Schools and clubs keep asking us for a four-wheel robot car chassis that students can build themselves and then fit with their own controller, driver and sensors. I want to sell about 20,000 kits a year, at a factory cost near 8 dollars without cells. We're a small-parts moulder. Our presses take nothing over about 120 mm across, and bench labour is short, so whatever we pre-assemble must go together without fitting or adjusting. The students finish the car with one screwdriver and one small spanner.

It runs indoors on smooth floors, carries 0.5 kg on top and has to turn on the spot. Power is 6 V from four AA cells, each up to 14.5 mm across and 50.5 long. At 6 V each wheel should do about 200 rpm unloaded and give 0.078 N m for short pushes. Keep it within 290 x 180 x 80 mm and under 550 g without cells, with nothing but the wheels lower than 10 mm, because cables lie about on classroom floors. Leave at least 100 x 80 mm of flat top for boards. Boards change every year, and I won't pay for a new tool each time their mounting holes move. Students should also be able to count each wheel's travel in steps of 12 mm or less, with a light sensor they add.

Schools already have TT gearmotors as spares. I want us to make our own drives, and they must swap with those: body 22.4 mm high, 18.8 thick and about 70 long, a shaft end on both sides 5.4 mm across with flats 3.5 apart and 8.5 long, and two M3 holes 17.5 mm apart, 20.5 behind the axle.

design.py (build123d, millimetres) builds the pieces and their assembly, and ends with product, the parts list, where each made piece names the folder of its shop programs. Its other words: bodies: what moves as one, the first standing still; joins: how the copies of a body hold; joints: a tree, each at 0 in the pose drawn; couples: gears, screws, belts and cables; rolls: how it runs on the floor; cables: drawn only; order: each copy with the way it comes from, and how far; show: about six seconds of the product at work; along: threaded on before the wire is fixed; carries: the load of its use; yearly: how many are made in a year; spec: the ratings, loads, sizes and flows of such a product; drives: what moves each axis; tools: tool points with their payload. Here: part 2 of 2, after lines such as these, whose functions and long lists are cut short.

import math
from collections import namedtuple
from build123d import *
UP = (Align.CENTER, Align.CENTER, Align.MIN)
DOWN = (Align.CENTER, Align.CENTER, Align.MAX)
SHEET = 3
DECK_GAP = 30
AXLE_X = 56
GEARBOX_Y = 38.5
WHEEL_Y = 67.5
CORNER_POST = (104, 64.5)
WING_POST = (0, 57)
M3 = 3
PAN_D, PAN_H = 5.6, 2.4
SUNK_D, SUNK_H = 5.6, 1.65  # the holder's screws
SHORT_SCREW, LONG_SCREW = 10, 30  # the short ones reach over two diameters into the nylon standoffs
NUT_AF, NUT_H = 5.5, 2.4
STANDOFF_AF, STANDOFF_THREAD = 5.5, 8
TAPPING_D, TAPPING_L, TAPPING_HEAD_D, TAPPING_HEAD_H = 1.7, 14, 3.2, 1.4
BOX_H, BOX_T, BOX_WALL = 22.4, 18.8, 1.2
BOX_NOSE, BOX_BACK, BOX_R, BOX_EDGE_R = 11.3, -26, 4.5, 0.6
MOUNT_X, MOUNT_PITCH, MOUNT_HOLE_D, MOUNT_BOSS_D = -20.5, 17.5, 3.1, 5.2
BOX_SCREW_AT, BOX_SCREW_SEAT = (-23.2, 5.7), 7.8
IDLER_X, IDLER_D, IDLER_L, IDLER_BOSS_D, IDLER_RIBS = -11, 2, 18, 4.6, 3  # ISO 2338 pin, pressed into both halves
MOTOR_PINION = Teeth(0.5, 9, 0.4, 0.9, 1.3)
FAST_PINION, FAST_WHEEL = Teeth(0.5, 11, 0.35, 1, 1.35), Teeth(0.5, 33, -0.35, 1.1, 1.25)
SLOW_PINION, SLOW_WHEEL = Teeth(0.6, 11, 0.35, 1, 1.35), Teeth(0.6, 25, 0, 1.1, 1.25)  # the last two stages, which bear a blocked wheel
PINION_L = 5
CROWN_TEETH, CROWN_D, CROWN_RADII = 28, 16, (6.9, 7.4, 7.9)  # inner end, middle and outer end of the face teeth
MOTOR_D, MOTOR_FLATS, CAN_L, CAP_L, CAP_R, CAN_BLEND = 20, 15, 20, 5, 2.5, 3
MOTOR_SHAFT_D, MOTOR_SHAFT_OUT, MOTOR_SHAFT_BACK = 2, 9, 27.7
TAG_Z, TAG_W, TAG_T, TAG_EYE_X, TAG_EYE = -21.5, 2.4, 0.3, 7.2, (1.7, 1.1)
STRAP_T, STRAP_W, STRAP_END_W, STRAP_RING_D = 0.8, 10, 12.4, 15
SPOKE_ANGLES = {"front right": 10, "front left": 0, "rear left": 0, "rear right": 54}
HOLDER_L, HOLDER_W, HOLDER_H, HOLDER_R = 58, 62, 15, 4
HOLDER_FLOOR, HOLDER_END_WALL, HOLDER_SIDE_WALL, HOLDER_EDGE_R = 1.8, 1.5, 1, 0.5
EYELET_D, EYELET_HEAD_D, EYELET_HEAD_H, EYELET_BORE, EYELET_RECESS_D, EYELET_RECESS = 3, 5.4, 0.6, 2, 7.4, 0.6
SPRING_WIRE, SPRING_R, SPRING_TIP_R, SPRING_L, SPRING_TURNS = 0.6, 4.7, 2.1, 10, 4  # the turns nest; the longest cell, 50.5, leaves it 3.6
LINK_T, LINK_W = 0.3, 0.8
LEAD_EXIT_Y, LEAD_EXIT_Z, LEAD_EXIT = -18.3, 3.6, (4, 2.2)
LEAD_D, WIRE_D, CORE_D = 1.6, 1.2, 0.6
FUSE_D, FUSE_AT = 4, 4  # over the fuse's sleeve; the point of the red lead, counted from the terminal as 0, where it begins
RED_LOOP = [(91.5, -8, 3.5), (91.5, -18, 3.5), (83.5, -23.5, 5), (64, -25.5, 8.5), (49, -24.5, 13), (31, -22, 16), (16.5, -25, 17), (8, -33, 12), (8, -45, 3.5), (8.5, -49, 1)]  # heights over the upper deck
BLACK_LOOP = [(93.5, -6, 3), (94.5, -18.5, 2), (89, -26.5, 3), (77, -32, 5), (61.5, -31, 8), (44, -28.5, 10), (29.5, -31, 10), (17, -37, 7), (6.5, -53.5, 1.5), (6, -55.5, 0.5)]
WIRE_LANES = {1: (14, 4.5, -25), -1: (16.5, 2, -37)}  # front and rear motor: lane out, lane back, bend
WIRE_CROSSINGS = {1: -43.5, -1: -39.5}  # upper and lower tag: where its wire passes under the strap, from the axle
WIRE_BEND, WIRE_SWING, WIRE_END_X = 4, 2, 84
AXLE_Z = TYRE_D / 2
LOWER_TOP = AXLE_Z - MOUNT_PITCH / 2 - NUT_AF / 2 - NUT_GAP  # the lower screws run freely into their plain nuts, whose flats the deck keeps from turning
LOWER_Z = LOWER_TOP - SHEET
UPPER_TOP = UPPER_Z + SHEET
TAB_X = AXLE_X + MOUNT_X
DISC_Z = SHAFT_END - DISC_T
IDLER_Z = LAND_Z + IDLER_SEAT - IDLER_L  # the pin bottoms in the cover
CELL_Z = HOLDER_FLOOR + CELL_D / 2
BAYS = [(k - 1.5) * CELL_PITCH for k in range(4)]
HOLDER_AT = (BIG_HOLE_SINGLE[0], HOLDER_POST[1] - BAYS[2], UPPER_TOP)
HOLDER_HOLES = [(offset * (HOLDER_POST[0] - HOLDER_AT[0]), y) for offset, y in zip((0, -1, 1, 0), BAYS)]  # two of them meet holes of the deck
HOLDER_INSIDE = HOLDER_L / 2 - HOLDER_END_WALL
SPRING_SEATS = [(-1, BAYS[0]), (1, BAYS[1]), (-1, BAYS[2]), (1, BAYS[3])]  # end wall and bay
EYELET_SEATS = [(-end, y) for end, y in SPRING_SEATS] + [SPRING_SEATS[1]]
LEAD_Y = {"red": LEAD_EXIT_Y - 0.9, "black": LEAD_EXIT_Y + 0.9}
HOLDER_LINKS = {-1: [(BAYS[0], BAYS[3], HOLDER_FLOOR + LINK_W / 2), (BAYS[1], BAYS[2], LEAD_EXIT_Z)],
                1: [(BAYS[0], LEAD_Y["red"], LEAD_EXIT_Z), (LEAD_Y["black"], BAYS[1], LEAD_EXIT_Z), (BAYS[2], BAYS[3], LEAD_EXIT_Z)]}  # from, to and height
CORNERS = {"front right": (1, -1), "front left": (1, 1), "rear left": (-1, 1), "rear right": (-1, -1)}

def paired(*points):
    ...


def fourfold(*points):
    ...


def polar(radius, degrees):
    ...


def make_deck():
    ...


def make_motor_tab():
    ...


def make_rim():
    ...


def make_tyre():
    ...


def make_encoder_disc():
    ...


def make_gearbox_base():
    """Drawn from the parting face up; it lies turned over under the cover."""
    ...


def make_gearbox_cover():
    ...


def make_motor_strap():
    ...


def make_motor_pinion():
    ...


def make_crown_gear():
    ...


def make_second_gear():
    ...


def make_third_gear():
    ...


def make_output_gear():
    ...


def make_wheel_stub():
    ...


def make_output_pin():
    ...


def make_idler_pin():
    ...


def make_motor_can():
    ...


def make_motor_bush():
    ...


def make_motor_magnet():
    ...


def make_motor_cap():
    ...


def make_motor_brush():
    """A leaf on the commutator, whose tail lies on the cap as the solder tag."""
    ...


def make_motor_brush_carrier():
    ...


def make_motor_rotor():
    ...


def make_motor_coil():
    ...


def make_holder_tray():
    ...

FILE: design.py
def make_holder_eyelet():
    """From the end wall's inner face; +z points at the cell."""
    grip = HOLDER_END_WALL - EYELET_RECESS
    with BuildPart() as eyelet:
        with Locations((0, 0, LINK_T)):
            Cylinder(EYELET_HEAD_D / 2, EYELET_HEAD_H, align=UP)
            Cylinder(EYELET_D / 2, grip + LINK_T, align=DOWN)
        with Locations((0, 0, -grip)):
            Cylinder(EYELET_HEAD_D / 2 - 0.4, EYELET_RECESS - 0.1, align=DOWN)  # rolled rim
        rims = eyelet.edges().filter_by(GeomType.CIRCLE).group_by(Axis.Z)
        fillet(rims[0] + rims[-1], 0.4)
        Cylinder(EYELET_BORE / 2, 4 * HOLDER_END_WALL, mode=Mode.SUBTRACT)
    return eyelet.part


def contact_plane(end, y):
    """On the end wall's inner face, with z toward the cell."""
    return Plane((end * HOLDER_INSIDE, y, CELL_Z), x_dir=(0, 0, -1), z_dir=(-end, 0, 0)).location


def make_holder_contacts():
    """Conical springs at their free length, and the links that put the cells in series: red lead, bays 1, 4, 3 and 2, black lead."""
    def on_coil(turns):
        radius = SPRING_R + (SPRING_TIP_R - SPRING_R) * turns / SPRING_TURNS
        share = (SPRING_R ** 3 - radius ** 3) / (SPRING_R ** 3 - SPRING_TIP_R ** 3)  # the pitch goes with the radius squared, which stresses all turns alike
        return (*polar(radius, 360 * turns), SPRING_WIRE / 2 + 0.05 + SPRING_L * share)

    with BuildLine() as coil:
        Spline(*[on_coil(k / 12) for k in range(12 * SPRING_TURNS + 1)])
    with BuildPart() as spring:
        with BuildSketch(Plane(coil.line @ 0, z_dir=coil.line % 0)):
            Circle(SPRING_WIRE / 2)
        sweep(path=coil.line, is_frenet=True)
    with BuildPart() as links:
        for end in (-1, 1):
            with BuildSketch(Plane.YZ.offset(end * HOLDER_INSIDE)):
                for first, last, z in HOLDER_LINKS[end]:
                    with Locations(((first + last) / 2, z)):
                        Rectangle(last - first + LINK_W, LINK_W)
                    with Locations(*[(y, z) for y in (first, last) if y in BAYS]):
                        Rectangle(LINK_W, CELL_Z - z, align=(Align.CENTER, Align.MIN))
                with Locations(*[(y, CELL_Z) for y in BAYS]):
                    Circle(EYELET_D / 2 + LINK_W)
                    Circle(EYELET_D / 2, mode=Mode.SUBTRACT)
            extrude(amount=-end * LINK_T)
        with Locations(*[contact_plane(end, y) for end, y in SPRING_SEATS]):
            add(spring.part)
    return links.part


# ---------------------------------------------------------------- fasteners

def cross_recess(head_d, top):
    with BuildPart(mode=Mode.PRIVATE) as recess:
        with Locations((0, 0, top)):
            Box(head_d, head_d / 7, head_d, align=DOWN)
            Box(head_d / 7, head_d, head_d, align=DOWN)
            Cone(head_d * 0.08, head_d * 0.29, head_d * 0.3, align=DOWN, mode=Mode.INTERSECT)
    return recess.part


def pan_screw(d, length, head_d, head_h, point):
    with BuildPart() as screw:
        Cylinder(head_d / 2, head_h, align=UP)
        fillet(screw.faces().sort_by(Axis.Z)[-1].edges(), head_h * 0.6)
        Cylinder(d / 2, length - point[1], align=DOWN)
        with Locations((0, 0, -length)):
            Cone(point[0] / 2, d / 2, point[1], align=UP)
        add(cross_recess(head_d, head_h), mode=Mode.SUBTRACT)
    return screw.part


def make_deck_screw():
    return pan_screw(M3, SHORT_SCREW, PAN_D, PAN_H, (2.3, 0.35))


def make_motor_screw():
    return pan_screw(M3, LONG_SCREW, PAN_D, PAN_H, (2.3, 0.35))


def make_gearbox_screw():
    return pan_screw(TAPPING_D, TAPPING_L, TAPPING_HEAD_D, TAPPING_HEAD_H, (0.3, 1.35))


def make_holder_screw():
    with BuildPart() as screw:
        Cylinder(M3 / 2, SHORT_SCREW, align=DOWN)
        chamfer(screw.faces().sort_by(Axis.Z)[0].edges(), 0.35)
        cone = (SUNK_D - M3) / 2
        Cylinder(SUNK_D / 2, SUNK_H - cone, align=DOWN)
        with Locations((0, 0, -SUNK_H)):
            Cone(M3 / 2, SUNK_D / 2, cone, align=UP)
        add(cross_recess(SUNK_D, 0), mode=Mode.SUBTRACT)
    return screw.part


def hexagon(across_flats, length):
    with BuildPart(mode=Mode.PRIVATE) as bar:
        Cylinder(0.59 * across_flats, length, align=UP)
        chamfer(bar.edges().filter_by(GeomType.CIRCLE), 0.08 * across_flats)
        with BuildSketch():
            RegularPolygon(across_flats / 2, 6, major_radius=False)
        extrude(amount=length, mode=Mode.INTERSECT)
    return bar.part


def make_nut():
    with BuildPart() as nut:
        add(hexagon(NUT_AF, NUT_H))
        Cylinder(M3 / 2, NUT_H, align=UP, mode=Mode.SUBTRACT)
    return nut.part


def make_standoff():
    with BuildPart() as standoff:
        add(hexagon(STANDOFF_AF, DECK_GAP))
        with Locations((0, 0, 0), (0, 0, DECK_GAP - STANDOFF_THREAD)):
            Cylinder(M3 / 2, STANDOFF_THREAD, align=UP, mode=Mode.SUBTRACT)
    return standoff.part


# ---------------------------------------------------------------- places

def meshed(angle, direction, teeth, mate_teeth):
    """The angle of a gear that lies in this direction from its mate and meshes with it."""
    return direction + 180 + 180 / mate_teeth - (angle - direction) * teeth / mate_teeth


def drive_places(name):
    """Where the parts of one corner lie: the noses point away from the middle, the covers inboard."""
    end, side = CORNERS[name]
    box = Plane((end * AXLE_X, side * GEARBOX_Y, AXLE_Z), x_dir=(end, 0, 0), z_dir=(0, -side, 0)).location
    axle = side * SPOKE_ANGLES[name] + (0 if end > 0 else 180)
    third = meshed(axle, 180, SLOW_WHEEL.count, SLOW_PINION.count)
    second = meshed(third, 0, SLOW_WHEEL.count, SLOW_PINION.count)
    crown = meshed(second, 180, FAST_WHEEL.count, FAST_PINION.count)
    rotor = 180 / MOTOR_PINION.count - 90 - (crown - 180) * CROWN_TEETH / MOTOR_PINION.count
    motor = box * Plane.YZ.offset(BOX_BACK).location
    return {"box": box, "axle": box * Rot(Z=axle), "third": box * Pos(IDLER_X, 0) * Rot(Z=third), "second": box * Rot(Z=second), "crown": box * Pos(IDLER_X, 0) * Rot(Z=crown),
            "motor": motor, "rotor": motor * Rot(Z=rotor), "wheel": box * Rot(Z=axle) * Pos(0, 0, GEARBOX_Y - WHEEL_Y) * Rot(X=180)}


DRIVES = [drive_places(name) for name in CORNERS]
OVER = Rot(X=180)
POSTS = fourfold(CORNER_POST, WING_POST)
TAB_PLACES = [Plane((end * TAB_X, side * GEARBOX_Y + face * side * (BOX_T + SHEET) / 2 + SHEET / 2, LOWER_Z), x_dir=(1, 0, 0), z_dir=(0, -1, 0)).location for end, side in CORNERS.values() for face in (-1, 1)]
MOUNTS = [d["box"] * Pos(x, y) for d in DRIVES for x, y in paired((MOUNT_X, MOUNT_PITCH / 2))]
HOLDER = Pos(*HOLDER_AT)
HOLDER_SCREWS = [HOLDER * Pos(*HOLDER_HOLES[k]) for k in (0, 2)]


if __name__ == "__main__":
    deck, tab, standoff, nut = make_deck(), make_motor_tab(), make_standoff(), make_nut()
    deck_screw, motor_screw, gearbox_screw, holder_screw = make_deck_screw(), make_motor_screw(), make_gearbox_screw(), make_holder_screw()
    rim, tyre, disc = make_rim(), make_tyre(), make_encoder_disc()
    base, cover, strap, idler_pin, output_pin = make_gearbox_base(), make_gearbox_cover(), make_motor_strap(), make_idler_pin(), make_output_pin()
    pinion, crown, second, third, output, stub = make_motor_pinion(), make_crown_gear(), make_second_gear(), make_third_gear(), make_output_gear(), make_wheel_stub()
    can, bush, magnet, cap, brush, rotor, coil = make_motor_can(), make_motor_bush(), make_motor_magnet(), make_motor_cap(), make_motor_brush(), make_motor_rotor(), make_motor_coil()
    carrier, eyelet = make_motor_brush_carrier(), make_holder_eyelet()
    assembly = Compound(children=[
        Pos(0, 0, LOWER_Z) * deck,  # Deck-1
        Pos(0, 0, UPPER_TOP) * OVER * deck,  # Deck-2
        *[Pos(x, y, LOWER_TOP) * standoff for x, y in POSTS],  # Standoff
        *[Pos(x, y, LOWER_Z) * OVER * deck_screw for x, y in POSTS],  # Deck screw
        *[Pos(x, y, UPPER_TOP) * deck_screw for x, y in POSTS],  # Deck screw
        *[place * tab for place in TAB_PLACES],  # Motor tab
        *[place * Pos(0, 0, -BOX_T / 2 - SHEET) * OVER * motor_screw for place in MOUNTS],  # Motor screw
        *[place * Pos(0, 0, BOX_T / 2 + SHEET) * nut for place in MOUNTS],  # Nut
        *[d["box"] * OVER * base for d in DRIVES],  # Gearbox base
        *[d["box"] * cover for d in DRIVES],  # Gearbox cover
        *[d["box"] * Pos(x, y, BOX_SCREW_SEAT) * gearbox_screw for d in DRIVES for x, y in paired(BOX_SCREW_AT)],  # Gearbox screw
        *[d["box"] * Pos(IDLER_X, 0, IDLER_Z) * idler_pin for d in DRIVES],  # Idler pin
        *[d["box"] * strap for d in DRIVES],  # Motor strap
        *[d["motor"] * can for d in DRIVES],  # Motor can
        *[d["motor"] * bush for d in DRIVES],  # Motor bush
        *[d["motor"] * Rot(Z=angle) * magnet for d in DRIVES for angle in (0, 180)],  # Motor magnet
        *[d["motor"] * cap for d in DRIVES],  # Motor cap
        *[d["motor"] * Pos(0, 0, TAG_Z) * Rot(Y=angle) * brush for d in DRIVES for angle in (0, 180)],  # Motor brush
        *[d["motor"] * Pos(0, 0, TAG_Z) * carrier for d in DRIVES],  # Motor brush carrier
        *[d["rotor"] * rotor for d in DRIVES],  # Motor rotor
        *[d["rotor"] * Rot(Z=angle) * coil for d in DRIVES for angle in (0, 120, 240)],  # Motor coil
        *[d["rotor"] * Pos(0, 0, MOTOR_SHAFT_OUT - PINION_L) * pinion for d in DRIVES],  # Motor pinion
        *[d["crown"] * crown for d in DRIVES],  # Crown gear
        *[d["second"] * second for d in DRIVES],  # Second gear
        *[d["third"] * third for d in DRIVES],  # Third gear
        *[d["axle"] * output for d in DRIVES],  # Output gear
        *[d["axle"] * output_pin for d in DRIVES],  # Output pin
        *[d["axle"] * OVER * stub for d in DRIVES],  # Wheel stub
        *[d["axle"] * Pos(0, 0, DISC_Z) * disc for d in DRIVES],  # Encoder disc
        *[d["wheel"] * rim for d in DRIVES],  # Rim
        *[d["wheel"] * Rot(X=0 if end * side > 0 else 180) * tyre for d, (end, side) in zip(DRIVES, CORNERS.values())],  # Tyre
        HOLDER * make_holder_tray(),  # Holder tray-1
        HOLDER * make_holder_contacts(),  # Holder contacts-1
        *[HOLDER * contact_plane(end, y) * eyelet for end, y in EYELET_SEATS],  # Holder eyelet
        *[place * Pos(0, 0, HOLDER_FLOOR) * holder_screw for place in HOLDER_SCREWS],  # Holder screw
        *[place * Pos(0, 0, -SHEET) * OVER * nut for place in HOLDER_SCREWS],  # Nut
    ])


# ---------------------------------------------------------------- product

def copies(name, first, count=1):
    return [f"{name}-{first + k}" for k in range(count)]


def of_corner(n, name, each=1):
    return copies(name, (n - 1) * each + 1, each)


def through(points):
    """A cable's points on the chassis, each with the direction from the one before it to the one after."""
    ways = [(Vector(points[min(k + 1, len(points) - 1)]) - Vector(points[max(k - 1, 0)])).normalized() for k in range(len(points))]
    return [["chassis", list(point), list(way)] for point, way in zip(points, ways)]


def battery_lead(colour, loop):
    """From its terminal out through the front wall, then in a loop over the upper deck to a bare end."""
    x, y, z = HOLDER_AT[0], HOLDER_AT[1] + LEAD_Y[colour], UPPER_TOP + LEAD_EXIT_Z
    points = [(x + HOLDER_INSIDE, y, z), (x + HOLDER_L / 2, y, z), *[(px, py, UPPER_TOP + height) for px, py, height in loop]]
    way = through(points[:-1])
    way[1][2] = [1, 0, 0]
    lead, bare = {"d": LEAD_D, "finish": f"{colour} plastic"}, {"d": CORE_D, "finish": "tin", "through": through(points[-2:])}
    if colour == "black":
        return [{**lead, "through": way}, bare]
    way[FUSE_AT:FUSE_AT + 2] = through(points[FUSE_AT:FUSE_AT + 2])  # the sleeved fuse is straight
    return [{**lead, "through": way[:FUSE_AT + 1]}, {"d": FUSE_D, "finish": "black plastic", "through": way[FUSE_AT:FUSE_AT + 2]}, {**lead, "through": way[FUSE_AT + 1:]}, bare]


def motor_wire(end, side, level):
    """About 200 mm: from its tag across the can, where the strap grips it, then back along the free channel, round a bend and forward to the front cable opening."""
    tag_x, cross_x = end * (AXLE_X + BOX_BACK + TAG_Z), end * (AXLE_X + WIRE_CROSSINGS[level])
    y, tag_z = GEARBOX_Y - (MOTOR_FLATS + WIRE_D) / 2, AXLE_Z + level * TAG_EYE_X
    gripped_z, free_z = AXLE_Z - level * (STRAP_END_W / 2 - 0.5), AXLE_Z - level * (STRAP_END_W / 2 - 0.5 + WIRE_BEND)
    out, back, bend_x = WIRE_LANES[end]
    lying, r = LOWER_TOP + WIRE_D / 2 + (level < 0) * (WIRE_D + 0.2) + 0.1, (out - back) / 2
    if level > 0:
        way = [((tag_x, y, tag_z), (end, 0, 0))]
    else:  # the lower wire swings out under the upper one
        way = [((tag_x, y, tag_z), (end, 0, -1)), ((cross_x - end * WIRE_BEND, y, tag_z - WIRE_SWING), (end, 0, 0))]
    way += [((cross_x, y, way[-1][0][2] - level * WIRE_BEND), (0, 0, -level)), ((cross_x, y, gripped_z), (0, 0, -level)), ((cross_x, y - WIRE_BEND, free_z), (0, -1, 0)),
            ((cross_x, out + WIRE_BEND, free_z), (0, -1, 0)), ((cross_x - WIRE_BEND, out, free_z), (-1, 0, 0)), ((bend_x, out, lying), (-1, 0, 0)),
            ((bend_x - r, back + r, lying), (0, -1, 0)), ((bend_x, back, lying), (1, 0, 0)), ((WIRE_END_X, back, lying), (1, 0, 0))]
    colour = "red" if end * level > 0 else "black"
    return {"d": WIRE_D, "finish": f"{colour} plastic", "through": [["chassis", [px, side * py, pz], [dx, side * dy, dz]] for (px, py, pz), (dx, dy, dz) in way]}


MOTOR = "small brushed DC motor 130, 6 V, 9600 rpm"
CELL_HOLDER = "battery holder 4 x AA, 58 x 62 x 15, leads, slow 2 A fuse in the red one, 6 V"
PAPER, YELLOW, WHITE = "#fbd0a0 plastic", "#fbde16 plastic", "#f2efe6 plastic"
PIECES = {
    "Deck": {"folder": "deck", "material": "acrylic", "finish": PAPER},  # decks and tabs are clear; the colour is their protective paper, left on
    "Motor tab": {"folder": "motor_tab", "material": "acrylic", "finish": PAPER},
    "Rim": {"folder": "rim", "material": "ABS", "finish": YELLOW},
    "Tyre": {"folder": "tyre", "material": "rubber NR", "finish": "black rubber"},
    "Encoder disc": {"folder": "encoder_disc", "material": "ABS", "finish": "black plastic"},
    "Gearbox base": {"folder": "gearbox_base", "material": "ABS", "finish": YELLOW},
    "Gearbox cover": {"folder": "gearbox_cover", "material": "ABS", "finish": YELLOW},
    "Motor strap": {"folder": "motor_strap", "material": "PP", "finish": "clear", "flexible": True},  # a clarified grade
    "Motor pinion": {"folder": "motor_pinion", "material": "acetal (POM)", "finish": WHITE},
    "Crown gear": {"folder": "crown_gear", "material": "PA6", "finish": WHITE},
    "Second gear": {"folder": "second_gear", "material": "acetal (POM)", "finish": WHITE},
    "Third gear": {"folder": "third_gear", "material": "PA6", "finish": WHITE},
    "Output gear": {"folder": "output_gear", "material": "acetal (POM)", "finish": WHITE},
    "Wheel stub": {"folder": "wheel_stub", "material": "acetal (POM)", "finish": WHITE},
    "Output pin": {"folder": "output_pin", "material": "bolt steel 23MnB4", "finish": "steel"},
    "Idler pin": {"bought": "ISO2338 2x18"},
    "Gearbox screw": {"bought": "TAPPING 1.7x14"},
    "Deck screw": {"bought": "ISO7045 M3x10"},
    "Motor screw": {"bought": "ISO7045 M3x30"},
    "Nut": {"bought": "ISO4032 M3"},
    "Holder screw": {"bought": "countersunk cross-head screw ISO 7046 M3 x 10", "material": "steel", "finish": "zinc steel", "grams": 0.6,
                     "threads": [{"male": True, "d": M3, "pitch": 0.5, "from": [0, 0, -SUNK_H], "to": [0, 0, -SHORT_SCREW]}]},
    "Standoff": {"bought": "hexagon standoff M3 x 30, female-female, 5.5 across flats, nylon", "material": "nylon", "finish": "white plastic", "grams": 0.8,
                 "threads": [{"male": False, "d": M3, "pitch": 0.5, "from": [0, 0, z], "to": [0, 0, abs(z - STANDOFF_THREAD)]} for z in (0, DECK_GAP)]},
    "Motor can": {"bought": MOTOR, "material": "steel", "finish": "zinc steel", "grams": 5.6},
    "Motor bush": {"bought": MOTOR, "material": "sintered bronze", "finish": "bronze", "grams": 0.2},
    "Motor magnet": {"bought": MOTOR, "material": "ferrite", "finish": "dark grey paint", "grams": 2.1},
    "Motor cap": {"bought": MOTOR, "material": "nylon", "finish": "black plastic", "grams": 0.83},
    "Motor brush carrier": {"bought": MOTOR, "material": "nylon", "finish": WHITE, "grams": 0.07},
    "Motor brush": {"bought": MOTOR, "material": "phosphor bronze", "finish": "copper", "grams": 0.06},
    "Motor rotor": {"bought": MOTOR, "material": "steel", "finish": "steel", "grams": 4.3},
    "Motor coil": {"bought": MOTOR, "material": "copper", "finish": "copper", "grams": 0.5},
    "Holder tray": {"bought": CELL_HOLDER, "material": "PP", "finish": "black plastic", "grams": 10.2},
    "Holder contacts": {"bought": CELL_HOLDER, "material": "spring steel, nickel plated", "finish": "nickel", "grams": 1.2, "flexible": True},
    "Holder eyelet": {"bought": CELL_HOLDER, "material": "brass", "finish": "brass", "grams": 0.2},
}

# The motor stalls at 3.6 mN m and 1 A; 48.2 to 1 at 65% leaves 0.11 N m. Unloaded, 9600 rpm gives about 200 rpm at the wheel.
RATED_TORQUE, SOLD_TORQUE, STALL_TORQUE = 0.025, 0.078, 0.11
ALONG_Y = [0, 1, 0]
bodies, joints, couples, drives, joins, gearmotors, wheels = {"chassis": ["Deck-1"]}, [], [], [], [], [], []
for n, (name, (end, side)) in enumerate(CORNERS.items(), 1):
    one = {piece: f"{piece}-{n}" for piece in PIECES}
    inboard, outboard, toward_middle = [0, -side, 0], [0, side, 0], [-end, 0, 0]
    on_axle, on_idler = [end * AXLE_X, side * GEARBOX_Y, AXLE_Z], [end * (AXLE_X + IDLER_X), side * GEARBOX_Y, AXLE_Z]
    inner_tab, outer_tab = of_corner(n, "Motor tab", 2)
    rotor_parts = [one["Motor rotor"], *of_corner(n, "Motor coil", 3)]
    stator_parts = [one["Motor can"], one["Motor bush"], one["Motor cap"], one["Motor brush carrier"], *of_corner(n, "Motor magnet", 2), *of_corner(n, "Motor brush", 2)]
    train = [(name, [one[p] for p in ("Output gear", "Output pin", "Wheel stub", "Encoder disc", "Rim", "Tyre")], on_axle, ALONG_Y, None),
             (f"{name} third gear", [one["Third gear"]], on_idler, ALONG_Y, -SLOW_WHEEL.count / SLOW_PINION.count),
             (f"{name} second gear", [one["Second gear"]], on_axle, ALONG_Y, -SLOW_WHEEL.count / SLOW_PINION.count),
             (f"{name} crown gear", [one["Crown gear"]], on_idler, ALONG_Y, -FAST_WHEEL.count / FAST_PINION.count),
             (f"{name} rotor", [one["Motor pinion"], *rotor_parts], on_idler, [end, 0, 0], side * CROWN_TEETH / MOTOR_PINION.count)]
    for k, (body, members, at, axis, ratio) in enumerate(train):
        bodies[body] = members
        joints.append({"name": body, "type": "hinge", "on": "chassis", "moves": body, "at": at, "axis": axis})
        if ratio:
            couples.append({"follows": body, "drive": train[k - 1][0], "ratio": ratio, "between": [members[0], train[k - 1][1][0]]})
    drives.append({"joint": name, "by": [one["Motor can"], one["Motor rotor"]], "rated": RATED_TORQUE, "peak": STALL_TORQUE, "speed": 1200, "brake": False})
    joins += [[one[a], one[b], how] for a, b, how in (
        ("Output pin", "Wheel stub", "press"), ("Output pin", "Output gear", "press"), ("Motor pinion", "Motor rotor", "press"),
        ("Idler pin", "Gearbox cover", "press"), ("Idler pin", "Gearbox base", "press"),
        ("Motor strap", "Gearbox base", "snap"), ("Motor strap", "Gearbox cover", "snap"), ("Encoder disc", "Output gear", "press"), ("Rim", "Wheel stub", "press"),
        ("Tyre", "Rim", "press"))]  # the tyre is stretched over the lips, and its beads grip the seats
    gearmotors += [
        {"group": f"{name} motor", "steps": [{"put": stator_parts + rotor_parts}, {"put": [one["Motor pinion"]], "from": [end, 0, 0], "travel": 10}]},
        {"group": f"{name} axle", "steps": [{"put": [one["Output gear"]]}, {"put": [one["Output pin"]], "from": outboard, "travel": 15}]},
        {"group": f"{name} gearmotor", "steps": [  # built up in the cover: the gears drop into mesh by their weight, and only toothless parts are pressed on
            {"put": [one["Gearbox cover"]]},
            {"put": [one["Idler pin"]], "from": outboard, "travel": 15},
            {"put": [f"@{name} axle"], "from": outboard, "travel": 35},
            *[{"put": [one[p]], "from": outboard, "travel": 35} for p in ("Third gear", "Second gear", "Crown gear", "Wheel stub", "Gearbox base")],  # teeth, pins, journals and thrust faces go in greased
            {"put": of_corner(n, "Gearbox screw", 2), "from": inboard, "travel": 20},
            {"put": [f"@{name} motor"], "from": toward_middle, "travel": 25},
            {"put": [one["Motor strap"]], "from": toward_middle, "travel": 30},  # the wires are soldered to the tags first, and laid under it
            {"put": [one["Encoder disc"]], "from": inboard, "travel": 10}]},
        {"put": [inner_tab], "from": [0, 0, -1], "travel": 35},
        {"put": [f"@{name} gearmotor"], "from": [0, 0, 1], "travel": 35},
        {"put": [outer_tab], "from": outboard, "travel": 15},
        {"put": of_corner(n, "Motor screw", 2), "from": outboard, "travel": 35},
        {"put": of_corner(n, "Nut", 2), "from": inboard, "travel": 10}]
    wheels += [
        {"group": f"{name} wheel", "steps": [{"put": [one["Rim"]]}, {"put": [one["Tyre"]], "from": outboard, "travel": 30}]},
        {"put": [f"@{name} wheel"], "from": outboard, "travel": 35}]

product = {
    "name": "Four-wheel robot car chassis",
    "yearly": 20000,
    "pieces": PIECES,
    "bodies": bodies,
    "joins": joins,
    "joints": joints,
    "couples": couples,
    "drives": drives,
    "tools": [{"on": "Deck-2", "at": [0, 0, UPPER_TOP], "payload_kg": 0.5}],
    "rolls": {"along": [1, 0, 0], "wheels": [[name, f"Tyre-{n}"] for n, name in enumerate(CORNERS, 1)]},
    # Supply: 6 V from four AA cells in series, 4 A with all motors stalled, on the holder's red (plus) and black leads.
    # The kit is sold without cells, switch, driver or sensors: its leads and wires end free, and nothing runs until the buyer adds these.
    # His switch, which is the only stop, belongs in the red lead, after the slow 2 A fuse that the holder comes with. The discs are for his light barriers.
    # Left bridge, 2 A: both left motors in parallel, each by a red and a black wire. Right bridge, 2 A: both right motors likewise.
    # Red is on the upper tag in front and on the lower one behind, so that plus on red turns all four wheels the same way.
    "cables": [*battery_lead("red", RED_LOOP), *battery_lead("black", BLACK_LOOP), *[motor_wire(end, side, level) for end, side in CORNERS.values() for level in (-1, 1)]],
    "order": [
        {"put": ["Deck-1"]},
        *gearmotors,
        {"put": copies("Standoff", 1, 6), "from": [0, 0, 1], "travel": 35},
        {"put": copies("Deck screw", 1, 6), "from": [0, 0, -1], "travel": 12},
        {"group": "upper deck", "steps": [
            {"put": ["Deck-2"]},
            {"put": ["Holder tray-1", "Holder contacts-1", *copies("Holder eyelet", 1, 5)], "from": [0, 0, 1], "travel": 20},
            {"put": copies("Holder screw", 1, 2), "from": [0, 0, 1], "travel": 25},
            {"put": copies("Nut", 9, 2), "from": [0, 0, -1], "travel": 10}]},
        {"put": ["@upper deck"], "from": [0, 0, 1], "travel": 20},
        {"put": copies("Deck screw", 7, 6), "from": [0, 0, 1], "travel": 12},
        *wheels],
    "show": [{"move": {"roll": 250}, "seconds": 2}, {"move": {"roll": -120}, "seconds": 2.5}, {"move": {"roll": 0}, "seconds": 1.5}],
    "carries": [{"on": ["Deck-2"], "newtons": 5}],
    "spec": {"size": [256, 160, 70], "grams": 448, "volts": 6, "loads": [{"joint": name, "newton_metres": SOLD_TORQUE} for name in CORNERS]},
}
